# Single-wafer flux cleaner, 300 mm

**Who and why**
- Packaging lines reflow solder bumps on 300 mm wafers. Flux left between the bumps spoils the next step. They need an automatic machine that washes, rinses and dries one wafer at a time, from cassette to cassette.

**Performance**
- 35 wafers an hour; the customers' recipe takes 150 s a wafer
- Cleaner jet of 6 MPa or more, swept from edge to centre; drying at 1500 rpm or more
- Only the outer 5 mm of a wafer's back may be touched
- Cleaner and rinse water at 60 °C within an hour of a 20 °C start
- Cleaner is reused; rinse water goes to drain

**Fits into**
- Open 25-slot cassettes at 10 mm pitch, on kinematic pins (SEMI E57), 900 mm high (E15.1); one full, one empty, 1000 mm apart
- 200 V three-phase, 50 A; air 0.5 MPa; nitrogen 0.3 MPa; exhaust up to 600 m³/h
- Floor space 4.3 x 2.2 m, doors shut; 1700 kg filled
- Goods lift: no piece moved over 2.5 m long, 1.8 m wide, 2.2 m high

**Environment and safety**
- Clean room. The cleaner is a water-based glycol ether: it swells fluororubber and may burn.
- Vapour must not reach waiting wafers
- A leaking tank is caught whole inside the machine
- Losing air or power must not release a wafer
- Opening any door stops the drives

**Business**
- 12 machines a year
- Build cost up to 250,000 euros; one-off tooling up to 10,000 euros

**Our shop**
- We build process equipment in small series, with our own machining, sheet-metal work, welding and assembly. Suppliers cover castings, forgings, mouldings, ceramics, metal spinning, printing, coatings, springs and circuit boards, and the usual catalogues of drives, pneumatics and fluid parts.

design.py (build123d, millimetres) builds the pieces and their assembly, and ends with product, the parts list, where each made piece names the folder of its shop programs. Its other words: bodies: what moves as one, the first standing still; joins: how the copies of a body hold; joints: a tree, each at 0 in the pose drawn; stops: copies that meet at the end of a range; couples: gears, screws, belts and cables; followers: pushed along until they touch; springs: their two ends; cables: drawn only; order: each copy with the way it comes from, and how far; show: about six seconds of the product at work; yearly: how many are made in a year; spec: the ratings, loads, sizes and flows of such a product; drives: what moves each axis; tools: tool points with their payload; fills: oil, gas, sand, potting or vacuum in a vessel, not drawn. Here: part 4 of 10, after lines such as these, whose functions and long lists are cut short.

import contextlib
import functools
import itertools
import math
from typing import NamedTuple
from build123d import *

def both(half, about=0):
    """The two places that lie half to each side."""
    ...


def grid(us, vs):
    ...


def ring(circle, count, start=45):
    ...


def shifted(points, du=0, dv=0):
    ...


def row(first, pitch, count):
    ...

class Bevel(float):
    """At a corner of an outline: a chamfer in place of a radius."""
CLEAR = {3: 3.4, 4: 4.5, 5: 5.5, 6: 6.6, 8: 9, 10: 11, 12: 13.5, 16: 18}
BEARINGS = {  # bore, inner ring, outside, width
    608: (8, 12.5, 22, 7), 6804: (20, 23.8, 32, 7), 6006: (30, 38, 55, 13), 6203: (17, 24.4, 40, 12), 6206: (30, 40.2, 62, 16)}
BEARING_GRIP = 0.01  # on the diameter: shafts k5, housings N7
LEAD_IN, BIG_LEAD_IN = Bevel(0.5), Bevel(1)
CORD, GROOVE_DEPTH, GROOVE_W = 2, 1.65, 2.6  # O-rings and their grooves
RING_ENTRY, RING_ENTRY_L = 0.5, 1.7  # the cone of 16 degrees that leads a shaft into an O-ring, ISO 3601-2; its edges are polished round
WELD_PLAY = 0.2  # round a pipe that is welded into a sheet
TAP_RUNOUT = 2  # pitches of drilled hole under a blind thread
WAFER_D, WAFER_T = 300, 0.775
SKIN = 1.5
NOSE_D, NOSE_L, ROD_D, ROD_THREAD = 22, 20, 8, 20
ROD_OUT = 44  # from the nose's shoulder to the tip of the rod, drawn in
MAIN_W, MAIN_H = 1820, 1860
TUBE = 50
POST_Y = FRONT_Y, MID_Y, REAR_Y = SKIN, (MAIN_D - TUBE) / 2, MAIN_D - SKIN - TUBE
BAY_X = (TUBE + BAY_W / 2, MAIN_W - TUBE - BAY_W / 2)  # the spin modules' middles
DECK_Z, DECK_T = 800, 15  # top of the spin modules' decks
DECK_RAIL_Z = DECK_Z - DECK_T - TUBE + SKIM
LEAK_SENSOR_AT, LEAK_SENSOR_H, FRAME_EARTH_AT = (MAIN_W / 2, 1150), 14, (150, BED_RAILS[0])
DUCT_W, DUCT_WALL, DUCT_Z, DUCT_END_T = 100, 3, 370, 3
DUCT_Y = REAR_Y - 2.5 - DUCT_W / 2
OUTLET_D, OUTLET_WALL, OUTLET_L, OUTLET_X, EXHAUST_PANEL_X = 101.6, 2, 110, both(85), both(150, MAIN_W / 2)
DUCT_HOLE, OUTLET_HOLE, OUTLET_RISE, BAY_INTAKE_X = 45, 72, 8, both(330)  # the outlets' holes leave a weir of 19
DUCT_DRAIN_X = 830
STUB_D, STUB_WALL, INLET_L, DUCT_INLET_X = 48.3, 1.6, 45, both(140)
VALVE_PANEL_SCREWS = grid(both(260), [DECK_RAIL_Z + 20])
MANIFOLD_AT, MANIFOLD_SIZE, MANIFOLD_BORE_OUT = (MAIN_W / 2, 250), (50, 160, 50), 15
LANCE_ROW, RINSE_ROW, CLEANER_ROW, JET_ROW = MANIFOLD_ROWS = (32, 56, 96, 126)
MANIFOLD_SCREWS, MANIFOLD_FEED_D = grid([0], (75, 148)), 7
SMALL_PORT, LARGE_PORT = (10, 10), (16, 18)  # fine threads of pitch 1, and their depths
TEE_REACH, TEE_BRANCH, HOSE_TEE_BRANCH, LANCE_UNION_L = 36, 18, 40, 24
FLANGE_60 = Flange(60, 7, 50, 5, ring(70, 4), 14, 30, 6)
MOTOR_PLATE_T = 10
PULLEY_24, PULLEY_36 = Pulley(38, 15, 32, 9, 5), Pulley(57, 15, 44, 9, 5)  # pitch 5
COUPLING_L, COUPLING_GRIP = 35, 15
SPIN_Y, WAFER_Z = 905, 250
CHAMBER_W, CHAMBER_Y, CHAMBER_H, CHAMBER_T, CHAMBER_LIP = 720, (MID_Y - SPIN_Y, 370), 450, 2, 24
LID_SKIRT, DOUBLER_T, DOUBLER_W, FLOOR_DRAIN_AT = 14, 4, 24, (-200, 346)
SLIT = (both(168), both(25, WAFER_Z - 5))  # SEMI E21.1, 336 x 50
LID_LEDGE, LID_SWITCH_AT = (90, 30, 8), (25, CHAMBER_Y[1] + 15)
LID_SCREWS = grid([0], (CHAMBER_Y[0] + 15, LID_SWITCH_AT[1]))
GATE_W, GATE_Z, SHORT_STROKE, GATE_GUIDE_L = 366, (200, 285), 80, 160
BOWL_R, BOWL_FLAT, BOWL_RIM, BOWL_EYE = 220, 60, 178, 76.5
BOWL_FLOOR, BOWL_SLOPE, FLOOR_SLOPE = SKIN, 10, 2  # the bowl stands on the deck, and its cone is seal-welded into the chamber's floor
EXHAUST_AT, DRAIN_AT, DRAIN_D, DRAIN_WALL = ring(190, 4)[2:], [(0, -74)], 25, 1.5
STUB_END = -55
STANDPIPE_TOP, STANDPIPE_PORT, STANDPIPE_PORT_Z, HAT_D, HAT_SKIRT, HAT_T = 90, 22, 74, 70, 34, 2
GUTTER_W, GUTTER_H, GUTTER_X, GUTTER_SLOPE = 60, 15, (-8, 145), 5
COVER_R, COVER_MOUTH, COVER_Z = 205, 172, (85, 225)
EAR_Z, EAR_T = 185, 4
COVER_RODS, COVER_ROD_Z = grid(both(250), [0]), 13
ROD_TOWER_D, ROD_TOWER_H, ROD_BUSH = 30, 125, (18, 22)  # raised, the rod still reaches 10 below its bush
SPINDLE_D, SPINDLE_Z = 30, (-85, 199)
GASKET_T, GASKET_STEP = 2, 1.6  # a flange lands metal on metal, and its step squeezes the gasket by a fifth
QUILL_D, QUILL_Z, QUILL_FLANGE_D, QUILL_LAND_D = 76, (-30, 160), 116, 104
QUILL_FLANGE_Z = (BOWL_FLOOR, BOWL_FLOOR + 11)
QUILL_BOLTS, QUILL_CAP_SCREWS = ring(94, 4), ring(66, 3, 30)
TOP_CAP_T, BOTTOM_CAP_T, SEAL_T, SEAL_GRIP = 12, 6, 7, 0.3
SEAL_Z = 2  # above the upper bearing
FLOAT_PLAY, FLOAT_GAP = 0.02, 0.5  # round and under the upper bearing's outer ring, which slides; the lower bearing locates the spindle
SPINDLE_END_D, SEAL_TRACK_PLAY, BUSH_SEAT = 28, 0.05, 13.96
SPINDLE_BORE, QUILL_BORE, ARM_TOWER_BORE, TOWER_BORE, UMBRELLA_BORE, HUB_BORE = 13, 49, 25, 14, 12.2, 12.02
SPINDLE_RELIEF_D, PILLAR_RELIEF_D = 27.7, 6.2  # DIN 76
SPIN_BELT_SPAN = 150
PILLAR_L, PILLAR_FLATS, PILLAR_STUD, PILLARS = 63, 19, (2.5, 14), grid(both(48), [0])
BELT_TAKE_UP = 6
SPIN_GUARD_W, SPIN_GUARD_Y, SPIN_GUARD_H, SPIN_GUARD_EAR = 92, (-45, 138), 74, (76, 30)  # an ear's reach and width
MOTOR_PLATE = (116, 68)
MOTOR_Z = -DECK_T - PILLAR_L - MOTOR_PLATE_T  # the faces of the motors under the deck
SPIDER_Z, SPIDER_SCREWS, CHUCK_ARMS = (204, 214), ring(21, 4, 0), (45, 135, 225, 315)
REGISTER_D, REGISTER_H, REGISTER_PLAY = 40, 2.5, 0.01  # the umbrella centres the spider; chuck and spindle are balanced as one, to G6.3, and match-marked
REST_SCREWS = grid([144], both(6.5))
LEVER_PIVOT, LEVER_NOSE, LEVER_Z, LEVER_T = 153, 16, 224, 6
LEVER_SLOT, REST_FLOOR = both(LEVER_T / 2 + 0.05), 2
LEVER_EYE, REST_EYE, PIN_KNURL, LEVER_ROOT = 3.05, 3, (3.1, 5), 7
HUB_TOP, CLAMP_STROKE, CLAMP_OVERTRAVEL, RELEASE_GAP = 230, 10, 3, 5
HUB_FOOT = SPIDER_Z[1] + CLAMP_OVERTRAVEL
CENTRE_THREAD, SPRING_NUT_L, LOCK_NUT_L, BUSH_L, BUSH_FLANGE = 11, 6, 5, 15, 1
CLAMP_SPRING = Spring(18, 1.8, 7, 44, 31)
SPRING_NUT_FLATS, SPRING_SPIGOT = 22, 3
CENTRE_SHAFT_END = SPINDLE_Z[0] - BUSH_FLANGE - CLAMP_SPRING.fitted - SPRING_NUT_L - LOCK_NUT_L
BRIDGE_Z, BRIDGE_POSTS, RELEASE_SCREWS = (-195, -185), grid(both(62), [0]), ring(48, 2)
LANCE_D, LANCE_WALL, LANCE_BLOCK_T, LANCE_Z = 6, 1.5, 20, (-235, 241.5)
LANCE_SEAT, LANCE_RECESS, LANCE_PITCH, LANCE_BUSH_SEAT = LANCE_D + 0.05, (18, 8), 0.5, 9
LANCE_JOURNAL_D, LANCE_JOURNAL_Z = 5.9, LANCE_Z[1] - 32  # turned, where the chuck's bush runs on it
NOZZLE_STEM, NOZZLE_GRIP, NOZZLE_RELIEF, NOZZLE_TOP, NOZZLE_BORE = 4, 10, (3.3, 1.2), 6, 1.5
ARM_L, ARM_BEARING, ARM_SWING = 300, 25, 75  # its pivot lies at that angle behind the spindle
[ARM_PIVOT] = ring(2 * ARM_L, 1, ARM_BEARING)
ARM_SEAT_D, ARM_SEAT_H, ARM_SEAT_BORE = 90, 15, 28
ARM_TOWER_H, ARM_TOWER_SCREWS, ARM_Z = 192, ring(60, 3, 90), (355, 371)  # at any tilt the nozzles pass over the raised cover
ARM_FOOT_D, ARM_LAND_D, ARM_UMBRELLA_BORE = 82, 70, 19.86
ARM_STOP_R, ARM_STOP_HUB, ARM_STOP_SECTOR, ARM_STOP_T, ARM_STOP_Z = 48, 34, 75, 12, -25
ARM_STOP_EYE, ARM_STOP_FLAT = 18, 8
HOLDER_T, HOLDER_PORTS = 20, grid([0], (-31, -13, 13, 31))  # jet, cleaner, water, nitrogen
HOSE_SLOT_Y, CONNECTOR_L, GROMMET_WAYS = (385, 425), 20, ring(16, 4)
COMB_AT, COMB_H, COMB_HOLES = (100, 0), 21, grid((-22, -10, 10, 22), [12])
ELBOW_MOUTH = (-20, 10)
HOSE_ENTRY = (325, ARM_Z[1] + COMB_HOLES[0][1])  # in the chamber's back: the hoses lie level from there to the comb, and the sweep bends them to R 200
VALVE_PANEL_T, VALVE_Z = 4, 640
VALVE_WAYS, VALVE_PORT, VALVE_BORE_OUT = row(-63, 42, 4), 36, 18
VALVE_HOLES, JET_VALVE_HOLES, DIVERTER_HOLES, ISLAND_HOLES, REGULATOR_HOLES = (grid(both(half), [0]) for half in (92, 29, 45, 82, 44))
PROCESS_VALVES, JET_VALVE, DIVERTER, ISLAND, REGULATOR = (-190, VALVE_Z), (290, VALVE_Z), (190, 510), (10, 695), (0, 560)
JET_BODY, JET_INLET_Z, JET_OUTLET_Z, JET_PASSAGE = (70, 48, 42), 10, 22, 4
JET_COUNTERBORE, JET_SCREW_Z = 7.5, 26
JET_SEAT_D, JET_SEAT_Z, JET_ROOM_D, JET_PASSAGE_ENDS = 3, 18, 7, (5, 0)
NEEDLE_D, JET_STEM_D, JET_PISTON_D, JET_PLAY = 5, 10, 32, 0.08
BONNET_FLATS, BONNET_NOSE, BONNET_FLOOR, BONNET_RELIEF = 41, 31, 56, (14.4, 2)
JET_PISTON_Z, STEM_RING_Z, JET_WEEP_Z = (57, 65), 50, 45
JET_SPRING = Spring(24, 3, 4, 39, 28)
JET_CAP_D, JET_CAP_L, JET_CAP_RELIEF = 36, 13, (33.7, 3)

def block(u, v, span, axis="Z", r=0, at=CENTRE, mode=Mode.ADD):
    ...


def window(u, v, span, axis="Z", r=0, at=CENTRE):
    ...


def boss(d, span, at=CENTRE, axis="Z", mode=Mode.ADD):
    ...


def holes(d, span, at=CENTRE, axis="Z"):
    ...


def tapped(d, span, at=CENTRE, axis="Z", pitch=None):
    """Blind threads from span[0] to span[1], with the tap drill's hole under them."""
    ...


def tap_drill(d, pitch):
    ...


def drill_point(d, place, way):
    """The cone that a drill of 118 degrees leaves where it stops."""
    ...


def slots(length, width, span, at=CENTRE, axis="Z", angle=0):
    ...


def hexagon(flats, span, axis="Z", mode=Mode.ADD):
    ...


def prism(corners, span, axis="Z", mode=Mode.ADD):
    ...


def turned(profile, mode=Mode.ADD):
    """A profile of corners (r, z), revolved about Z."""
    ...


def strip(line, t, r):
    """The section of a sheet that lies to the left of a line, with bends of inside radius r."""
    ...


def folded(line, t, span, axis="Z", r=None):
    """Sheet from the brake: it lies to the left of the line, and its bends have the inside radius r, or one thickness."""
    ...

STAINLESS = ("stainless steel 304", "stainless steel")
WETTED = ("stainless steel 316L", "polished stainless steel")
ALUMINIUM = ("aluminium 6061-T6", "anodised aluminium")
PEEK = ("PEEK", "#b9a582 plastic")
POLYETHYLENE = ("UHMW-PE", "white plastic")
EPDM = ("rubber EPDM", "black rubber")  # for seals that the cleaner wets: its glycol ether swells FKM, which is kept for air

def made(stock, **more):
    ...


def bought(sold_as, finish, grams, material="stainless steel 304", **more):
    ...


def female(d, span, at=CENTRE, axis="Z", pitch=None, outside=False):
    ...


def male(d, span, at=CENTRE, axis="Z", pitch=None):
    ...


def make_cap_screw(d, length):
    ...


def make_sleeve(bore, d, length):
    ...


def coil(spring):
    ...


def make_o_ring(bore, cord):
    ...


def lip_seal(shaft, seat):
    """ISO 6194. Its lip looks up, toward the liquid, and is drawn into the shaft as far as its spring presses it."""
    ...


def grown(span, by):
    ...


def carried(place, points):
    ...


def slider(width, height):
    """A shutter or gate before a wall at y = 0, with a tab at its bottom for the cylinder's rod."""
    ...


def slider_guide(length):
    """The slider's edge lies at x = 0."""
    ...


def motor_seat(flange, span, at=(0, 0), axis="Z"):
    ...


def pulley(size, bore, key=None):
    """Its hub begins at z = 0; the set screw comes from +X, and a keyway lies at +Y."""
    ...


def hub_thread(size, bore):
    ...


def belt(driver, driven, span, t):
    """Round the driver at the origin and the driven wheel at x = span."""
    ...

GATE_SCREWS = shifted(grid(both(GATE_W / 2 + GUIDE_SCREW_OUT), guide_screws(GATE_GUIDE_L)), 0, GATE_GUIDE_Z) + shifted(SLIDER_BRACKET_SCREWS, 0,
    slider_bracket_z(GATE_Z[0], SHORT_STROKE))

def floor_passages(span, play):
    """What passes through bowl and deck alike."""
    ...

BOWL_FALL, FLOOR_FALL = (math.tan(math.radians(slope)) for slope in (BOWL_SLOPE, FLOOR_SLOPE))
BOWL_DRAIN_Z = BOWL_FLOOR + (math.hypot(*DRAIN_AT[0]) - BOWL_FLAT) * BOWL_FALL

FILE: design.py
@made(WETTED)
def make_chamber_body():
    """Its floor falls to the drain at the foot of the back wall."""
    (front, back), t = CHAMBER_Y, CHAMBER_T
    before, behind = ((t + back * FLOOR_FALL + BOWL_FLAT * BOWL_FALL) / fall for fall in both(FLOOR_FALL, BOWL_FALL))  # where it meets the bowl's cone
    passages = ((before + behind + 0.2, [(0, (behind - before) / 2)]), (ARM_SEAT_D + 0.3, [ARM_PIVOT]), (ROD_TOWER_D + 0.3, COVER_RODS), (DRAIN_D + 0.3, [FLOOR_DRAIN_AT]))
    with BuildPart() as body:
        folded([(front + CHAMBER_LIP, CHAMBER_H), (front, CHAMBER_H), (front, (back - front) * FLOOR_FALL), (back, 0), (back, CHAMBER_H), (back - CHAMBER_LIP, CHAMBER_H)], t,
            both(CHAMBER_W / 2 - t), "X")
        window(*SLIT, (front, front + t), "Y", r=1.5)
        holes(32, (back - t, back), [HOSE_ENTRY], "Y")
        holes(4, (CHAMBER_H - t, CHAMBER_H), LID_SCREWS[:1])
        holes(CLEAR[4], (front, front + t), GATE_SCREWS, "Y")
        for d, places in passages:
            with Locations(*[Pos(x, y, (back - y) * FLOOR_FALL + t / 2) * Rot(-FLOOR_SLOPE, 0, 0) for x, y in places]):
                Cylinder(d / 2, 2 * t, mode=Mode.SUBTRACT)
    return body.part


@made(WETTED)
def make_chamber_side():
    """Closes the body, and stands on the deck."""
    with BuildPart() as side:
        block(CHAMBER_Y, (0, CHAMBER_H), both(CHAMBER_T / 2), "X", r=2 * CHAMBER_T)
    return side.part


@made(WETTED)
def make_arm_seat():
    """Stands on the deck and is seal-welded into the chamber's sloping floor: a level face for the arm's tower."""
    with BuildPart() as seat:
        turned([(ARM_SEAT_BORE / 2, 0), (ARM_SEAT_D / 2, 0, LEAD_IN), (ARM_SEAT_D / 2, ARM_SEAT_H, LEAD_IN), (ARM_SEAT_BORE / 2, ARM_SEAT_H)])
        holes(CLEAR[6], (0, ARM_SEAT_H), ARM_TOWER_SCREWS)
    return seat.part


@made(WETTED)
def make_gate_doubler():
    """Welded inside the chamber's front; it takes the screws of the gate's guides and cylinder."""
    xs, zs = zip(*GATE_SCREWS)
    (inner, outer), (low, sill), top = both(DOUBLER_W / 2, max(xs)), both(DOUBLER_W / 2, min(zs)), max(zs) + DOUBLER_W / 2
    right = [(outer, low, 5), (outer, top, 5), (inner, top, 5), (inner, sill, 10)]
    with BuildPart() as doubler:
        prism(right + [(-x, z, r) for x, z, r in right[::-1]], (0, DOUBLER_T), "Y")
        holes(4, (0, DOUBLER_T), GATE_SCREWS, "Y")
    return doubler.part


@made(WETTED)
def make_chamber_lid():
    """Two screws hold it, and nothing runs while its switch misses it. Clean air falls through its slots onto the wafer."""
    half, front, back = CHAMBER_W / 2 + SKIN, CHAMBER_Y[0], CHAMBER_Y[1] + LID_LEDGE[1]
    with BuildPart() as lid:
        folded([(-half, -LID_SKIRT), (-half, 0), (half, 0), (half, -LID_SKIRT)], SKIN, (front + 1, back), "Y")
        folded([(0, 0), (back + SKIN, 0), (back + SKIN, -LID_SKIRT)], SKIN, both(CHAMBER_W / 2), "X")
        window(both(75), both(4), (0, SKIN), r=3, at=grid(both(85), row(-140, 40, 8)))
        holes(CLEAR[4], (0, SKIN), LID_SCREWS)
    return lid.part


@made(WETTED, threads=female(12, (0, -LID_LEDGE[2]), [LID_SWITCH_AT], pitch=1))
def make_lid_ledge():
    """Welded outside the chamber's back; it takes the lid's rear screw and its safety switch."""
    (wide, deep, t), back = LID_LEDGE, CHAMBER_Y[1]
    with BuildPart() as ledge:
        prism([(-wide / 2, back), (wide / 2, back), (wide / 2, back + deep, 4), (-wide / 2, back + deep, 4)], (-t, 0))
        holes(4, (-t, 0), LID_SCREWS[1:])
        holes(12, (-t, 0), [LID_SWITCH_AT])
    return ledge.part


@made(WETTED)
def make_bowl():
    """Spun. Its cone falls right to the spindle's flange, which covers all that is level, and the drain lies at the foot of the cone."""
    with BuildPart() as bowl:
        turned(strip([(BOWL_EYE / 2, 0), (BOWL_FLAT, 0), (BOWL_R, (BOWL_R - BOWL_FLAT) * BOWL_FALL), (BOWL_R, BOWL_RIM)], SKIN, 12))
        floor_passages((0, BOWL_RIM), WELD_PLAY)
        holes(CLEAR[6], (0, SKIN), QUILL_BOLTS)
    return bowl.part


@made(WETTED)
def make_bowl_drain():
    """Its mouth, at z = 0, is sawn flush with the bowl's cone."""
    low, rise = STUB_END - BOWL_DRAIN_Z, DRAIN_D * BOWL_FALL
    with BuildPart() as stub:
        boss(DRAIN_D, (low, rise))
        holes(DRAIN_D - 2 * DRAIN_WALL, (low, rise))
        prism([(-DRAIN_D, rise), (DRAIN_D, -rise), (DRAIN_D, rise)], both(DRAIN_D), "X", Mode.SUBTRACT)
    return stub.part


@made(WETTED)
def make_exhaust_standpipe():
    """Its hat shuts its top; the air comes in by four ports under the hat's skirt."""
    span = (0, STANDPIPE_TOP - STUB_END)
    with BuildPart() as pipe:
        boss(STUB_D, span)
        holes(STUB_D - 2 * STUB_WALL, span)
        for axis in "XY":
            holes(STANDPIPE_PORT, both(STUB_D), [(0, STANDPIPE_PORT_Z - STUB_END)], axis)
    return pipe.part


@made(WETTED)
def make_standpipe_hat():
    """Sheds what drips from the wafer; the air must turn up under its skirt, and drops its spray."""
    rim, bore = HAT_D / 2, HAT_D / 2 - SKIN
    with BuildPart() as hat:
        turned([(0, 0), (bore, 0, 1), (bore, -HAT_SKIRT), (rim, -HAT_SKIRT), (rim, HAT_T), (5, HAT_T + 5), (0, HAT_T + 5)])
    return hat.part


@made(WETTED)
def make_park_gutter():
    """Under the parked nozzles: it leads their drips and their flush over the bowl's rim."""
    half = GUTTER_W / 2
    with BuildPart() as gutter:
        folded([(-half, GUTTER_H), (-half, 0), (half, 0), (half, GUTTER_H)], SKIN, GUTTER_X, "X")
    return gutter.part


DRAIN_STUB_L = BOWL_FLOOR - STUB_END


@made(WETTED)
def make_drain_stub():
    return make_sleeve(DRAIN_D - 2 * DRAIN_WALL, DRAIN_D, DRAIN_STUB_L)


@made(WETTED)
def make_splash_cover():
    low, high = COVER_Z
    with BuildPart() as cover:
        turned(strip([(COVER_R, low), (COVER_R, high - 24), (COVER_MOUTH + 9, high), (COVER_MOUTH, high)], SKIN, 6))
    return cover.part


@made(WETTED)
def make_cover_ear():
    rod = COVER_RODS[1][0]
    with BuildPart() as ear:
        prism([(COVER_R - 10, -40), (rod + 14, -14, 10), (rod + 14, 14, 10), (COVER_R - 10, 40)], (0, EAR_T))
        holes(2 * COVER_R, (0, EAR_T))
        holes(CLEAR[6], (0, EAR_T), COVER_RODS[1:])
    return ear.part


@made(WETTED)
def make_cover_rod():
    length = EAR_Z - COVER_ROD_Z
    with BuildPart() as rod:
        turned([(0, 0), (6, 0, BIG_LEAD_IN), (6, length, LEAD_IN), (0, length)])
        tapped(ROD_D, (0, ROD_OUT - DECK_T - COVER_ROD_Z + 2))
        tapped(6, (length, length - 12))
    return rod.part


@made(WETTED)
def make_rod_tower():
    """Stands on the deck over a cylinder's nose, and is seal-welded into the chamber's floor."""
    outside, recess, bore, seat, floor = ROD_TOWER_D / 2, (NOSE_D + 1) / 2, TOWER_BORE / 2, ROD_BUSH[0] / 2, ROD_TOWER_H - ROD_BUSH[1]
    with BuildPart() as tower:
        turned([(recess, 0), (outside, 0), (outside, ROD_TOWER_H, Bevel(2)), (seat, ROD_TOWER_H, LEAD_IN), (seat, floor), (bore, floor), (bore, 7), (recess, 7)])
    return tower.part


@bought("rod guide bush 12x18x22 with wiper lip, PEEK", "black plastic", 5, "PEEK")
def make_rod_bush():
    seat, length = ROD_BUSH[0] / 2 + 0.025, ROD_BUSH[1]
    with BuildPart() as bush:
        turned([(6.1, -length), (seat, -length, LEAD_IN), (seat, 0), (12, 0), (12, 2), (6.4, 6), (6, 6), (6.1, 4)])
    return bush.part


def ring_gasket(land):
    """Lies round a flange's land, outside its screws, and is drawn into the flange as far as it is squeezed."""
    return make_sleeve(land + 1, land + 9, GASKET_T)


@made(EPDM)
def make_quill_gasket():
    return ring_gasket(QUILL_LAND_D)


@made(EPDM)
def make_tower_gasket():
    return ring_gasket(ARM_LAND_D)


@bought("sealing cap screw M6x35 with an EPDM ring in its head", "stainless steel", 9.5, "stainless steel 316", threads=male(6, (-11, -35)))
def make_sealing_screw():
    return make_cap_screw(6, 35)

@made(WETTED)
def make_spindle_quill():
    """The spindle's housing: its flange clamps the bowl, and its spigot centres in the deck."""
    (low, high), (under, over), (_, _, outside, width) = QUILL_Z, QUILL_FLANGE_Z, BEARINGS[6006]
    seat, bore, spigot, flange = (outside - BEARING_GRIP) / 2, QUILL_BORE / 2, QUILL_D / 2 - 0.04, QUILL_FLANGE_D / 2
    land, step, slide, floor = QUILL_LAND_D / 2, under + GASKET_STEP, (outside + FLOAT_PLAY) / 2, high - width - FLOAT_GAP
    with BuildPart() as quill:
        turned([(seat, low, LEAD_IN), (spigot, low, BIG_LEAD_IN), (spigot, under), (land, under), (land, step), (flange, step), (flange, over, BIG_LEAD_IN),
            (QUILL_D / 2, over, 2), (QUILL_D / 2, high, LEAD_IN), (slide, high, LEAD_IN), (slide, floor), (bore, floor), (bore, low + width),
            (seat, low + width)])
        holes(CLEAR[6], QUILL_FLANGE_Z, QUILL_BOLTS)
        for end, inward in ((low, 1), (high, -1)):
            tapped(4, (end, end + inward * 11), QUILL_CAP_SCREWS)
    return quill.part


@made(WETTED)
def make_seal_cap():
    """Holds the seal, and presses the wave washer onto the upper bearing's outer ring."""
    rim, neck, roof, recess = QUILL_D / 2, SPINDLE_D / 2 + 1, SEAL_Z + SEAL_T, BEARINGS[6006][2] / 2
    with BuildPart() as lid:
        turned([(recess, 0), (rim, 0, LEAD_IN), (rim, TOP_CAP_T, Bevel(0.3)), (neck, TOP_CAP_T), (neck, roof), (21, roof), (21, SEAL_Z, LEAD_IN), (recess, SEAL_Z)])
        holes(CLEAR[4], (0, TOP_CAP_T), QUILL_CAP_SCREWS)
        holes(8, (TOP_CAP_T - 4.5, TOP_CAP_T), QUILL_CAP_SCREWS)
    return lid.part


@bought("wave washer 47 x 54.5 x 0.5, free height 3.5, 200 N at 2", "stainless steel", 2.4, "stainless spring steel 301", flexible=True)
def make_wave_washer():
    """Preloads the spindle's bearings; it is drawn a little into what it presses on."""
    low, high = -0.2, SEAL_Z - 0.3
    with BuildPart() as washer:
        folded(list(zip(row(-36, 12, 7), itertools.cycle((high, low)))), 0.5, both(28), "Y", 4)
        boss(54.5, (-1, 3), mode=Mode.INTERSECT)
        holes(47, (-1, 3))
    return washer.part


@made(STAINLESS)
def make_bearing_cap():
    with BuildPart() as lid:
        turned([(24, -BOTTOM_CAP_T), (QUILL_D / 2 - 0.5, -BOTTOM_CAP_T, LEAD_IN), (QUILL_D / 2 - 0.5, 0, LEAD_IN), (24, 0)])
        holes(CLEAR[4], (-BOTTOM_CAP_T, 0), QUILL_CAP_SCREWS)
    return lid.part


PULLEY_Z = MOTOR_Z + MOTOR_PLATE_T + 1
SPINDLE_FLAT, SPINDLE_FLAT_Z = SPINDLE_END_D / 2 - 1, (PULLEY_Z - 1.5, PULLEY_Z + 10.5)
SPINDLE_THREAD_Z, SPINDLE_RELIEF_Z = (QUILL_Z[0] - 11, QUILL_Z[0] - 1), (QUILL_Z[0] - 1, QUILL_Z[0] + 2)
SEAL_TRACK_Z = (QUILL_Z[1], QUILL_Z[1] + 10)


@made(WETTED, threads=male(SPINDLE_D, SPINDLE_THREAD_Z, pitch=1.5))
def make_spindle():
    """From below: the pulley's seat, the lock nut's thread and its relief, two bearing seats, the seal's track with its lead-in, and the chuck's spigot."""
    (low, high), (lower, upper) = SPINDLE_Z, grown(QUILL_Z, -BEARINGS[6006][3])
    end, crest, seat, track = SPINDLE_END_D / 2 - 0.01, SPINDLE_D / 2, (SPINDLE_D + BEARING_GRIP) / 2, (SPINDLE_D - SEAL_TRACK_PLAY) / 2
    relief, collar, bush, bore = SPINDLE_RELIEF_D / 2, crest + 3, BUSH_SEAT / 2, SPINDLE_BORE / 2
    with BuildPart() as spindle:
        turned([(bush, low, LEAD_IN), (end, low, BIG_LEAD_IN), (end, SPINDLE_THREAD_Z[0] - 1), (crest, SPINDLE_THREAD_Z[0]), (crest, SPINDLE_RELIEF_Z[0]),
            (relief, SPINDLE_RELIEF_Z[0]), (relief, SPINDLE_RELIEF_Z[1]), (seat, SPINDLE_RELIEF_Z[1]), (seat, lower), (collar, lower, LEAD_IN),
            (collar, upper, LEAD_IN), (seat, upper), (seat, SEAL_TRACK_Z[0]), (track, SEAL_TRACK_Z[0]), (track, SEAL_TRACK_Z[1]), (end, SEAL_TRACK_Z[1] + 3),
            (end, high, LEAD_IN), (bush, high, LEAD_IN), (bush, high - BUSH_L), (bore, high - BUSH_L), (bore, low + BUSH_L), (bush, low + BUSH_L)])
        tapped(4, (high, high - 12), SPIDER_SCREWS)
        window((SPINDLE_FLAT, SPINDLE_D), both(10), SPINDLE_FLAT_Z)
    return spindle.part


@bought("bearing lock nut KM6, M30x1.5", "steel", 43, "steel C45", threads=female(SPINDLE_D, (0, 7), pitch=1.5))
def make_bearing_nut():
    with BuildPart() as lock:
        boss(45, (0, 7))
        holes(SPINDLE_D, (0, 7))
        window(both(2.5), both(2.5), (0, 7), at=ring(46, 4, 0))
    return lock.part


@bought("rotary shaft seal 30x42x7, EPDM, stainless spring, packed with PFPE grease", "black rubber", 10, EPDM[0])
def make_spindle_seal():
    return lip_seal(SPINDLE_D, 42)


@bought("timing pulley 36 teeth, pitch 5, bore 28", "aluminium", 115, ALUMINIUM[0], threads=hub_thread(PULLEY_36, SPINDLE_END_D))
def make_spindle_pulley():
    return pulley(PULLEY_36, SPINDLE_END_D)


@bought("timing belt 450 x 15, pitch 5", "black rubber", 26, "rubber CR")
def make_spindle_belt():
    return belt(PULLEY_24, PULLEY_36, SPIN_BELT_SPAN, 2.4)


def pillar(length):
    """Hangs from the deck by its stud, which has a relief at its root."""
    root, tip = PILLAR_STUD
    with BuildPart() as post:
        hexagon(PILLAR_FLATS, (-length, 0))
        turned([(0, 0), (PILLAR_RELIEF_D / 2, 0), (PILLAR_RELIEF_D / 2, root), (4, root), (4, tip, BIG_LEAD_IN), (0, tip)])
        tapped(6, (-length, 14 - length))
    return post.part


@made(STAINLESS, threads=male(8, PILLAR_STUD))
def make_motor_pillar():
    return pillar(PILLAR_L)


@made(STAINLESS, threads=male(8, PILLAR_STUD))
def make_bridge_pillar():
    return pillar(-DECK_T - SKIN - BRIDGE_Z[1])


@made(STAINLESS)
def make_spindle_guard():
    """A skirt round the belt, whose ears the bridge's pillars clamp under the deck.

    It stays on when the belt is changed: that comes out below, between the pillars' feet and the lowered bridge."""
    half, (reach, ear), (front, back) = SPIN_GUARD_W / 2, SPIN_GUARD_EAR, SPIN_GUARD_Y
    plate_edge = SPIN_BELT_SPAN - MOTOR_PLATE[1] / 2 - BELT_TAKE_UP
    with BuildPart() as guard:
        folded([(-half, back), (-half, front), (half, front), (half, back)], SKIN, (-SPIN_GUARD_H, -4 * SKIN), r=25)
        folded([(-reach, -SKIN), (-half, -SKIN), (-half, -ear)], SKIN, both(ear / 2), "Y")
        folded([(half, -ear), (half, -SKIN), (reach, -SKIN)], SKIN, both(ear / 2), "Y")
        window(both(half), (plate_edge, back), (-SPIN_GUARD_H, 2 - PILLAR_L))
        holes(CLEAR[8], (-SKIN, 0), BRIDGE_POSTS)
    return guard.part


@made(ALUMINIUM)
def make_motor_plate():
    """It slides on its slots to tension the belt, or to line the coupling up."""
    with BuildPart() as plate:
        block(both(MOTOR_PLATE[0] / 2), both(MOTOR_PLATE[1] / 2), (0, MOTOR_PLATE_T), r=8)
        motor_seat(FLANGE_60, (0, MOTOR_PLATE_T))
        slots(CLEAR[6] + BELT_TAKE_UP, CLEAR[6], (0, MOTOR_PLATE_T), PILLARS, angle=90)
    return plate.part


@made(WETTED)
def make_chuck_umbrella():
    """Centres the spider on the spindle's end, and throws liquid clear of the seal."""
    lip, under, top = QUILL_Z[1] + 4, QUILL_Z[1] + TOP_CAP_T + 2, SPIDER_Z[0] + REGISTER_H
    seat, bore, spigot, shoulder = SPINDLE_END_D / 2, UMBRELLA_BORE / 2, (REGISTER_D - REGISTER_PLAY) / 2, SPIDER_Z[0] - 0.5
    with BuildPart() as umbrella:
        turned([(40, lip), (44, lip, LEAD_IN), (44, under + 4), (24, shoulder), (spigot, shoulder), (spigot, top, LEAD_IN), (7.65, top), (7.65, top - 2.6),
            (bore, top - 2.6), (bore, SPINDLE_Z[1]), (seat, SPINDLE_Z[1]), (seat, under, LEAD_IN), (40, under, 1)])
        holes(CLEAR[4], (SPINDLE_Z[1], top), SPIDER_SCREWS)
    return umbrella.part


@bought("ORING 12x2", "black rubber", 0.16, EPDM[0])
def make_centre_o_ring():
    return make_o_ring(CENTRE_SHAFT_D, CORD)


@made(WETTED)
def make_chuck_spider():
    t = SPIDER_Z[1] - SPIDER_Z[0]
    arm = [(162, -10, 3), (162, 10, 3), (10, 10, 40)]
    with BuildPart() as spider:
        prism([(*carried(Rot(0, 0, angle), [corner[:2]])[0], corner[2]) for angle in CHUCK_ARMS for corner in arm], (0, t))
        holes(12.5, (0, t))
        holes(REGISTER_D, (0, REGISTER_H))
        holes(CLEAR[4], (0, t), SPIDER_SCREWS)
        holes(7.5, (t - 4.5, t), SPIDER_SCREWS)
        holes(CLEAR[3], (0, t), [place for angle in CHUCK_ARMS for place in carried(Rot(0, 0, angle), REST_SCREWS)])
    return spider.part


@made(PEEK)
def make_wafer_rest():
    """About the lever's pivot, with X outward: a shoulder and a centring slope on each side of the lever's slot."""
    foot, seat, edge = SPIDER_Z[1] - LEVER_Z, WAFER_Z - LEVER_Z, WAFER_D / 2 - LEVER_PIVOT
    with BuildPart() as rest:
        prism([(-13, foot), (9, foot), (9, seat + 4), (edge + 4.5, seat + 4), (edge + 2, seat, 3), (edge - 3, seat), (-13, seat - 4)], both(10), "Y")
        window((-13, 9), LEVER_SLOT, (foot + REST_FLOOR, seat + 4))
        holes(REST_EYE, both(10), axis="Y")
        tapped(3, (foot, foot + 8), shifted(REST_SCREWS, -LEVER_PIVOT))
    return rest.part


@made(PEEK)
def make_clamp_lever():
    """About its pivot: the nose runs in the hub's groove, and the finger, undercut 3 degrees, draws the wafer's edge onto the rest.

    The hub's overtravel bends it, and it then presses with 25 N, of which 2000 rpm take 6."""
    nose, seat, edge = LEVER_NOSE - LEVER_PIVOT, WAFER_Z - LEVER_Z, WAFER_D / 2 - LEVER_PIVOT
    with BuildPart() as lever:
        prism([(nose, -2), (4, -LEVER_ROOT, 3), (4, seat + 3.5, 2), (edge + 1, seat + 3.5), (edge, seat + WAFER_T), (edge + 0.15, seat - 2),
            (edge + 0.15, LEVER_ROOT, 4), (nose, 2)], both(LEVER_T / 2), "Y")
        boss(6, both(LEVER_T / 2), [(nose, 0)], "Y")
        holes(LEVER_EYE, both(LEVER_T / 2), axis="Y")
    return lever.part


@bought("hinge pin 3x20, knurled at one end", "stainless steel", 1.1, "stainless steel 316")
def make_lever_pin():
    crests, length = PIN_KNURL
    with BuildPart() as pin:
        boss(REST_EYE, (0, 20))
        boss(crests, (20 - length, 20))
    return pin.part


HUB_GROOVE_Z, HUB_NECK = both(3.05, LEVER_Z), 22
SPRING_NUT_Z = (CENTRE_SHAFT_END + LOCK_NUT_L, CENTRE_SHAFT_END + LOCK_NUT_L + SPRING_NUT_L)
CENTRE_SHAFT_D, CENTRE_SHAFT_BORE, CENTRE_THREAD_Z = 12, 8, (CENTRE_SHAFT_END, SPRING_NUT_Z[1] + 6)
CENTRE_JOURNAL_D = CENTRE_SHAFT_D - SEAL_TRACK_PLAY  # it slides freely in its bushes once they are pressed in
CENTRE_CONE_Z = row(CENTRE_THREAD_Z[1] + 2, RING_ENTRY_L, 2)


@made(WETTED)
def make_clamp_hub():
    """Its groove is a round rack of one tooth for the four levers; it is seal-welded to the centre shaft's end."""
    bore, (low, high) = HUB_BORE / 2, HUB_GROOVE_Z
    with BuildPart() as hub:
        turned([(bore, HUB_FOOT), (20, HUB_FOOT, LEAD_IN), (20, low), (HUB_NECK / 2, low), (HUB_NECK / 2, high), (20, high), (20, HUB_TOP, LEAD_IN),
            (bore, HUB_TOP)])
    return hub.part


@made(WETTED, threads=male(CENTRE_THREAD, CENTRE_THREAD_Z, pitch=1))
def make_centre_shaft():
    """It goes in foot first: the thread passes clear through the O-ring, and the cone behind it then squeezes the ring by a sixth.

    A like cone at its top leads it into the hub, and leaves a groove for the seal weld."""
    crest, (low, high) = CENTRE_THREAD / 2, CENTRE_CONE_Z
    outside, bore, seat, floor = CENTRE_JOURNAL_D / 2, CENTRE_SHAFT_BORE / 2, LANCE_BUSH_SEAT / 2, HUB_TOP - BUSH_L
    with BuildPart() as shaft:
        turned([(bore, CENTRE_SHAFT_END), (crest, CENTRE_SHAFT_END, Bevel(0.7)), (crest, low), (outside, high), (outside, HUB_TOP - RING_ENTRY_L),
            (outside - RING_ENTRY, HUB_TOP), (seat, HUB_TOP), (seat, floor), (bore, floor)])
    return shaft.part


@bought("plain bush 12x14x15, PEEK", "black plastic", 0.8, "PEEK")
def make_centre_bush():
    return make_sleeve(12.06, 14, BUSH_L)


@bought("flanged plain bush 12x14x16, flange 20 x 1, PEEK", "black plastic", 1.1, "PEEK")
def make_flanged_bush():
    """The clamp spring stands on its flange, and keeps it in the spindle's foot."""
    with BuildPart() as bush:
        boss(14, (0, BUSH_L))
        boss(20, (-BUSH_FLANGE, 0))
        holes(12.06, (-BUSH_FLANGE, BUSH_L))
    return bush.part


@bought("plain bush 6x9x15, PEEK", "black plastic", 0.7, "PEEK")
def make_lance_bush():
    """Steadies the lance's tip; the nozzle's brim keeps it from creeping out."""
    return make_sleeve(LANCE_D + 0.1, LANCE_BUSH_SEAT + 0.05, BUSH_L)


@made(STAINLESS)
def make_clamp_spring():
    """31 N with the hub down on the spider, 40 N as drawn, 71 N with the chuck open."""
    return coil(CLAMP_SPRING)


@made(STAINLESS, threads=female(CENTRE_THREAD, (0, SPRING_NUT_L + SPRING_SPIGOT), pitch=1))
def make_spring_nut():
    """Its spigot centres the spring."""
    span = (0, SPRING_NUT_L + SPRING_SPIGOT)
    with BuildPart() as seat:
        hexagon(SPRING_NUT_FLATS, (0, SPRING_NUT_L))
        boss(13.8, span)
        holes(CENTRE_THREAD, span)
    return seat.part


RELEASE = "compact air cylinder 32x15 with hollow through rod and reed switches"
RELEASE_STROKE = CLAMP_STROKE + RELEASE_GAP


@bought(RELEASE, "aluminium", 230, ALUMINIUM[0], threads=female(5, (0, 12), RELEASE_SCREWS))
def make_release_cylinder_case():
    with BuildPart() as case:
        block(both(22.5), both(22.5), (0, 50), r=4)
        holes(32, (12, 22 + RELEASE_STROKE))
        holes(16.1, (0, 50))
        holes(5, (0, 12), RELEASE_SCREWS)
    return case.part


@bought(RELEASE, "chrome", 100)
def make_release_cylinder_rod():
    span = (-RELEASE_STROKE - 2, CENTRE_SHAFT_END - RELEASE_GAP - BRIDGE_Z[1])
    with BuildPart() as rod:
        boss(16, span)
        boss(31.9, (12, 22))
        holes(8, span)
    return rod.part


@made(ALUMINIUM)
def make_release_bridge():
    span = (0, BRIDGE_Z[1] - BRIDGE_Z[0])
    with BuildPart() as bridge:
        block(both(74), both(32), span, r=10)
        holes(18, span)
        holes(CLEAR[5], span, RELEASE_SCREWS)
        holes(CLEAR[6], span, BRIDGE_POSTS)
    return bridge.part


@made(WETTED)
def make_lance_block():
    """Its thin nose is welded to the lance."""
    bore, nose, tip, recess, floor = LANCE_SEAT / 2, LANCE_D / 2 + 1.5, -LANCE_BLOCK_T - 8, LANCE_RECESS[0] / 2, -LANCE_RECESS[1]
    with BuildPart() as seat:
        turned([(bore, tip), (nose, tip), (nose, -LANCE_BLOCK_T, 2), (30, -LANCE_BLOCK_T, LEAD_IN), (30, 0, LEAD_IN), (recess, 0), (recess, floor), (bore, floor)])
        holes(CLEAR[5], (-LANCE_BLOCK_T, 0), RELEASE_SCREWS)
        holes(9.5, (-LANCE_BLOCK_T, -LANCE_BLOCK_T / 2), RELEASE_SCREWS)
    return seat.part


LANCE_SOCKET = (LANCE_Z[1], LANCE_Z[1] - NOZZLE_GRIP - 1)


@made(WETTED, threads=female(NOZZLE_STEM, LANCE_SOCKET, pitch=LANCE_PITCH))
def make_lance():
    """Stands still inside the centre shaft, and feeds the spray for the wafer's back."""
    with BuildPart() as lance:
        boss(LANCE_D, (LANCE_Z[0], LANCE_JOURNAL_Z))
        boss(LANCE_JOURNAL_D, (LANCE_JOURNAL_Z, LANCE_Z[1]))
        holes(LANCE_D - 2 * LANCE_WALL, LANCE_Z)
        tapped(NOZZLE_STEM, LANCE_SOCKET, pitch=LANCE_PITCH)
    return lance.part


@bought("reducing compression union, tube 6 to tube 8", "stainless steel", 30, "stainless steel 316")
def make_lance_union():
    """The lance's end lies at z = 0."""
    with BuildPart() as union:
        boss(11, (-LANCE_UNION_L, 10))
        for span in ((-LANCE_UNION_L, 10 - LANCE_UNION_L), (-10, -4), (0, 10)):
            hexagon(14, span)
        holes(LANCE_D, (0, 10))
        holes(4.5, (-LANCE_UNION_L, 0))
    return union.part


@made(PEEK, threads=male(NOZZLE_STEM, (-NOZZLE_RELIEF[1], -NOZZLE_GRIP), pitch=LANCE_PITCH))
def make_lance_nozzle():
    """Its stem is screwed into the lance's tip; its brim seals there, and roofs the centre shaft's bore."""
    bore, stem, relief, root = NOZZLE_BORE / 2, NOZZLE_STEM / 2, NOZZLE_RELIEF[0] / 2, -NOZZLE_RELIEF[1]
    with BuildPart() as nozzle:
        turned([(bore, -NOZZLE_GRIP), (stem, -NOZZLE_GRIP, Bevel(0.3)), (stem, root), (relief, root), (relief, 0), (11, 0), (11, NOZZLE_TOP / 2), (4, NOZZLE_TOP),
            (bore, NOZZLE_TOP)])
    return nozzle.part


ARM_SHAFT_END = MOTOR_Z + FLANGE_60.shaft_l + COUPLING_L - 2 * COUPLING_GRIP
ARM_BEARING_Z = (ARM_SEAT_H, ARM_SEAT_H + ARM_TOWER_H - SEAL_T - BEARINGS[6804][3])
ARM_EYE, ARM_FLAT = 16, 7
ARM_SHAFT_FLATS = ((ARM_STOP_FLAT, both(5, ARM_STOP_Z)), (ARM_FLAT, both(5, sum(ARM_Z) / 2)))


@made(WETTED)
def make_arm_tower():
    """A bearing at each end, and the seal over the upper one; the shoulders bear on the outer rings only."""
    _, _, outside, width = BEARINGS[6804]
    seat, shoulder, bore, upper = (outside - BEARING_GRIP) / 2, outside / 2 - 1.5, ARM_TOWER_BORE / 2, ARM_TOWER_H - SEAL_T - width
    land, foot = ARM_LAND_D / 2, ARM_FOOT_D / 2
    with BuildPart() as tower:
        turned([(seat, 0, LEAD_IN), (land, 0), (land, GASKET_STEP), (foot, GASKET_STEP), (foot, 8, BIG_LEAD_IN), (21, 8, 3), (21, ARM_TOWER_H, Bevel(2)),
            (seat, ARM_TOWER_H, LEAD_IN), (seat, upper), (shoulder, upper), (shoulder, upper - 2), (bore, upper - 2), (bore, width + 2), (shoulder, width + 2),
            (shoulder, width), (seat, width)])
        holes(CLEAR[6], (0, 8), ARM_TOWER_SCREWS)
    return tower.part


@made(WETTED)
def make_arm_shaft():
    """From below: the coupling's journal, the stop's seat with its flat, two bearing seats, the seal's track, and the arm's seat with its flat."""
    bore, _, _, width = BEARINGS[6804]
    (lower, upper), (under, top) = ARM_BEARING_Z, ARM_Z
    seat, track, collar, head = (bore + BEARING_GRIP) / 2, (bore - SEAL_TRACK_PLAY) / 2, bore / 2 + 1.5, ARM_EYE / 2 - 0.015
    neck = ARM_STOP_EYE / 2 - 0.015
    with BuildPart() as shaft:
        turned([(0, ARM_SHAFT_END), (5, ARM_SHAFT_END, LEAD_IN), (5, ARM_SHAFT_END + 18, 1), (neck, ARM_SHAFT_END + 18, LEAD_IN), (neck, lower - 3), (seat, lower),
            (seat, lower + width), (collar, lower + width, Bevel(0.3)), (collar, upper, Bevel(0.3)), (seat, upper), (seat, upper + width), (track, upper + width),
            (track, under, LEAD_IN), (head, under), (head, top, LEAD_IN), (0, top)])
        for flat, span in ARM_SHAFT_FLATS:
            window((-bore, -flat), both(bore), span)
    return shaft.part


@made(ALUMINIUM)
def make_arm_stop():
    """Its sector swings between the motor's two pillars, and meets one about 2 degrees past each end of the arm's sweep."""
    span = both(ARM_STOP_T / 2)
    edges = [ring(4 * ARM_STOP_R, 1, angle)[0] for angle in both(ARM_STOP_SECTOR / 2, ARM_SWING / 2)]
    with BuildPart() as sector:
        with BuildSketch():
            Polygon((0, 0), *edges, align=None)
            Circle(ARM_STOP_R, mode=Mode.INTERSECT)
            Circle(ARM_STOP_HUB / 2)
            fillet(vertices().sort_by_distance((0, 0, 0))[-2:], 3)
            fillet(vertices().sort_by_distance((0, 0, 0))[:2], 8)
        extrude(amount=ARM_STOP_T / 2, both=True)
        holes(ARM_STOP_EYE, span)
        holes(5, (-ARM_STOP_HUB / 2, 0), axis="X")
    return sector.part


@bought("rotary shaft seal 20x32x7, EPDM, stainless spring, packed with PFPE grease", "black rubber", 7, EPDM[0])
def make_arm_seal():
    return lip_seal(20, 32)


@made(PEEK)
def make_arm_umbrella():
    """Pressed on the arm's shaft, it roofs the seal in the tower's top, which lies at z = 0."""
    bore = ARM_UMBRELLA_BORE / 2
    with BuildPart() as umbrella:
        turned([(bore, 2, LEAD_IN), (22.5, 2), (22.5, -6), (25, -6), (25, 5), (15, 14), (bore, 14)])
    return umbrella.part


@made(WETTED)
def make_spray_arm():
    """Along X from its pivot."""
    half, tip = (ARM_Z[1] - ARM_Z[0]) / 2, ARM_L - HOLDER_T / 2
    with BuildPart() as arm:
        prism([(-19, -16, 8), (20, -16, 30), (70, -8, 60), (tip, -8), (tip, 8), (70, 8, 60), (20, 16, 30), (-19, 16, 8)], both(half))
        holes(ARM_EYE, both(half))
        holes(5, (-19, 0), axis="X")
        tapped(4, (half, half - 11), [COMB_AT])
        tapped(6, (tip, tip - 14), axis="X")
    return arm.part


@made(PEEK)
def make_hose_comb():
    """Holds the four hoses on the arm."""
    with BuildPart() as comb:
        block(both(30), (0, COMB_H), both(6), "X", r=3)
        holes(8.2, both(6), COMB_HOLES, "X")
        holes(CLEAR[4], (0, COMB_H))
    return comb.part


@made(WETTED, threads=female(10, both(10), HOLDER_PORTS, pitch=1))
def make_nozzle_holder():
    """Its screw clamps it on the arm's end at the tilt that is wanted."""
    with BuildPart() as holder:
        block(both(HOLDER_T / 2), both(41), both(10), r=3)
        holes(10, both(10), HOLDER_PORTS)
        holes(CLEAR[6], both(HOLDER_T / 2), axis="X")
    return holder.part


def nozzle(length, mouth):
    with BuildPart() as tip:
        turned([(0, -8), (5, -8), (5, length - 4), (mouth / 2 + 1.5, length), (0, length)])
        hexagon(14, (0, 7))
        holes(5, (-8, length - 5))
        holes(mouth, (-8, length))
    return tip.part


NOZZLE_THREAD = male(10, (0, -8), pitch=1)


@bought("flat fan nozzle M10x1, 3 L/min at 7 MPa", "stainless steel", 22, "stainless steel 316", threads=NOZZLE_THREAD)
def make_jet_nozzle():
    return nozzle(31, 0.8)


@bought("solid stream nozzle M10x1, bore 4", "stainless steel", 22, "stainless steel 316", threads=NOZZLE_THREAD)
def make_stream_nozzle():
    return nozzle(31, 4)


@bought("tube connector M10x1 for tube 8, 20 MPa", "stainless steel", 18, "stainless steel 316", threads=NOZZLE_THREAD)
def make_tube_connector():
    return nozzle(CONNECTOR_L, 5)


@bought("swivel elbow M10x1 for tube 8, 20 MPa", "stainless steel", 26, "stainless steel 316", threads=NOZZLE_THREAD)
def make_swivel_elbow():
    mouth, level = ELBOW_MOUTH
    with BuildPart() as elbow:
        boss(10, (-8, 0))
        hexagon(14, (0, level + 7))
        boss(10, (mouth, 0), [(0, level)], "X")
        holes(5.5, (-8, level + 3))
        holes(5, (mouth, 0), [(0, level)], "X")
    return elbow.part


@made(WETTED)
def make_gate():
    return slider(GATE_W, GATE_Z[1] - GATE_Z[0])


@made(POLYETHYLENE)
def make_gate_guide():
    return slider_guide(GATE_GUIDE_L)


# ======================================================================================================================
# Exhaust and valves of the wet bay
# ======================================================================================================================
DUCT_L = MAIN_W - 2 * TUBE - 2 * DUCT_END_T
DUCT_INLETS = [(bay + x - MAIN_W / 2, 0) for bay in BAY_X for x in DUCT_INLET_X]
DUCT_OUTLETS = grid(OUTLET_X, [0])
DUCT_DRAINS = [(DUCT_DRAIN_X - MAIN_W / 2, 0)]


@made(STAINLESS, threads=female(10, (DUCT_W / 2, DUCT_W / 2 - DUCT_WALL), pitch=1))
def make_exhaust_header():
    """The bowls' air strikes its floor and leaves its mist there, behind the outlets' weirs; the holes in its front draw from the wet bay."""
    half = DUCT_W / 2
    with BuildPart() as header:
        block(both(half), both(half), both(DUCT_L / 2), "X", r=DUCT_WALL + 1)
        window(both(half - DUCT_WALL), both(half - DUCT_WALL), both(DUCT_L / 2), "X", r=1)
        holes(DUCT_HOLE, (0, half), DUCT_INLETS)
        holes(10, (0, half))
        holes(OUTLET_HOLE, (0, half), shifted(DUCT_OUTLETS, 0, OUTLET_RISE), "Y")
        holes(DUCT_HOLE, (-half, 0), [(bay + x - MAIN_W / 2, OUTLET_RISE) for bay, x in grid(BAY_X, BAY_INTAKE_X)], "Y")
        holes(DRAIN_D - 2 * DRAIN_WALL, (-half, 0), DUCT_DRAINS)
    return header.part


@made(STAINLESS)
def make_header_end():
    half = DUCT_W / 2
    with BuildPart() as end:
        block((-half, REAR_Y + TUBE - 8 - DUCT_Y), both(half), both(DUCT_END_T / 2), "X", r=3)
    return end.part


@made(STAINLESS)
def make_header_inlet():
    return make_sleeve(STUB_D - 2 * STUB_WALL, STUB_D, INLET_L)


@made(STAINLESS)
def make_exhaust_outlet():
    return make_sleeve(OUTLET_D - 2 * OUTLET_WALL, OUTLET_D, OUTLET_L)


@bought("exhaust pressure switch M10x1, 20 to 300 Pa, 24 V", "light grey plastic", 110, "PA6", threads=male(10, (0, -8), pitch=1))
def make_exhaust_switch():
    with BuildPart() as switch:
        turned([(2, -8), (5, -8), (5, 0), (10, 0), (10, 12), (30, 12), (30, 48, 6), (0, 48), (0, 14), (2, 14)])
    return switch.part


@bought("optical leak sensor with adhesive base, 24 V", "white plastic", 25, "PVC")
def make_leak_sensor():
    with BuildPart() as sensor:
        turned([(0, 0), (18, 0), (18, 2), (13, 2), (13, LEAK_SENSOR_H, 2), (0, LEAK_SENSOR_H)])
    return sensor.part


VALVE_MOUNTS = ((VALVE_HOLES, PROCESS_VALVES), (DIVERTER_HOLES, DIVERTER), (ISLAND_HOLES, ISLAND), (REGULATOR_HOLES, REGULATOR))
VALVE_SCREWS = [screw for pattern, place in VALVE_MOUNTS for screw in shifted(pattern, *place)]


@made(STAINLESS)
def make_valve_panel():
    span = (0, VALVE_PANEL_T)
    with BuildPart() as panel:
        block(both(340), (450, DECK_RAIL_Z + 40), span, "Y", r=8)
        holes(CLEAR[6], span, VALVE_PANEL_SCREWS, "Y")
        holes(4, span, VALVE_SCREWS + shifted(JET_VALVE_HOLES, *JET_VALVE), "Y")
    return panel.part


@made(WETTED)
def make_manifold():
    """Each row is bored across, to both bays. Water comes in from below and feeds two rows; cleaner and the jet's supply come in from the face."""
    wide, high, deep = MANIFOLD_SIZE
    rows, (small, small_depth), (large, large_depth) = grid(MANIFOLD_ROWS, [MANIFOLD_BORE_OUT]), SMALL_PORT, LARGE_PORT
    with BuildPart() as manifold:
        block(both(wide / 2), (0, high), (0, deep))
        holes(CLEAR[6], (0, deep), MANIFOLD_SCREWS)
        holes(tap_drill(small, 1), both(wide / 2), rows, "X")
        for side in (-1, 1):
            holes(small, (side * wide / 2, side * (wide / 2 - small_depth)), rows, "X")
        tapped(large, (0, large_depth), [(0, MANIFOLD_BORE_OUT)], "Y", 1)
        holes(MANIFOLD_FEED_D, (0, RINSE_ROW), [(0, MANIFOLD_BORE_OUT)], "Y")
        for (d, depth), level in ((LARGE_PORT, CLEANER_ROW), (SMALL_PORT, JET_ROW)):
            tapped(d, (deep, deep - depth), [(0, level)], pitch=1)
            holes(MANIFOLD_FEED_D, (MANIFOLD_BORE_OUT, deep), [(0, level)])
    return manifold.part


def footplate(screws, width, t=5, screw=4):
    """The foot by which a bought unit is screwed down."""
    block(both(screws[-1][0] + 6), both(width / 2), (0, t), r=3)
    holes(CLEAR[screw], (0, t), screws)


@bought("block of four air-operated diaphragm valves with suck-back and lockable flow adjusters, spring closed, PFA", "white plastic", 740, "PFA")
def make_process_valves():
    """For the lance, cleaner, rinse water and nitrogen. As a valve shuts, the diaphragm on its outlet draws the last drop back up the nozzle."""
    with BuildPart() as valve:
        footplate(VALVE_HOLES, 36)
        block(both(84), both(18), (5, 32))
        boss(36, (32, 64), grid(VALVE_WAYS, [0]))
        boss(14, (64, 78), grid(VALVE_WAYS, [0]))
        boss(16, both(VALVE_PORT), grid(VALVE_WAYS, [VALVE_BORE_OUT]), "Y")
        boss(14, (VALVE_BORE_OUT, 46), grid(VALVE_WAYS, [27]))
        holes(7, both(VALVE_PORT), grid(VALVE_WAYS, [VALVE_BORE_OUT]), "Y")
    return valve.part


JET_PORTS = [(side * JET_BODY[1] / 2, side * (JET_BODY[1] / 2 - SMALL_PORT[1]), z) for side, z in ((-1, JET_INLET_Z), (1, JET_OUTLET_Z))]
JET_BORES = ((NEEDLE_D + 2 * GROOVE_DEPTH - 0.1, BONNET_NOSE - GROOVE_W), (JET_ROOM_D, JET_SEAT_Z), (JET_SEAT_D, JET_INLET_Z))  # and their floors
BONNET_TAP = (JET_BODY[2], BONNET_NOSE + TAP_RUNOUT)
BONNET_THREAD = (JET_BODY[2] - BONNET_RELIEF[1], BONNET_TAP[1] + 1.5)
BONNET_TOP = JET_PISTON_Z[1] + JET_SPRING.fitted + JET_CAP_L
CAP_TAP = (BONNET_TOP, BONNET_TOP - JET_CAP_L - 2.5)
PILOT_TAP = (BONNET_FLATS / 2, BONNET_FLATS / 2 - 6)


@made(WETTED, threads=female(16, BONNET_TAP, pitch=1) + [thread for *span, z in JET_PORTS for thread in female(10, span, [(0, z)], "Y", 1)])
def make_jet_valve_body():
    """Liquid comes in from below, under the seat, and leaves upward from the room round the needle."""
    wide, high, top = JET_BODY
    with BuildPart() as body:
        block(both(wide / 2), both(high / 2), (0, top), r=4)
        holes(CLEAR[4], (0, top), JET_VALVE_HOLES)
        holes(JET_COUNTERBORE, (JET_SCREW_Z, top), JET_VALVE_HOLES)
        tapped(16, BONNET_TAP, pitch=1)
        for d, floor in JET_BORES:
            holes(d, (floor, top))
        for (mouth, floor, z), end in zip(JET_PORTS, JET_PASSAGE_ENDS):
            tapped(10, (mouth, floor), [(0, z)], "Y", 1)
            holes(JET_PASSAGE, (mouth, end), [(0, z)], "Y")
        drill_point(JET_PASSAGE, (0, JET_PASSAGE_ENDS[0], JET_INLET_Z), (0, 1, 0))
    return body.part
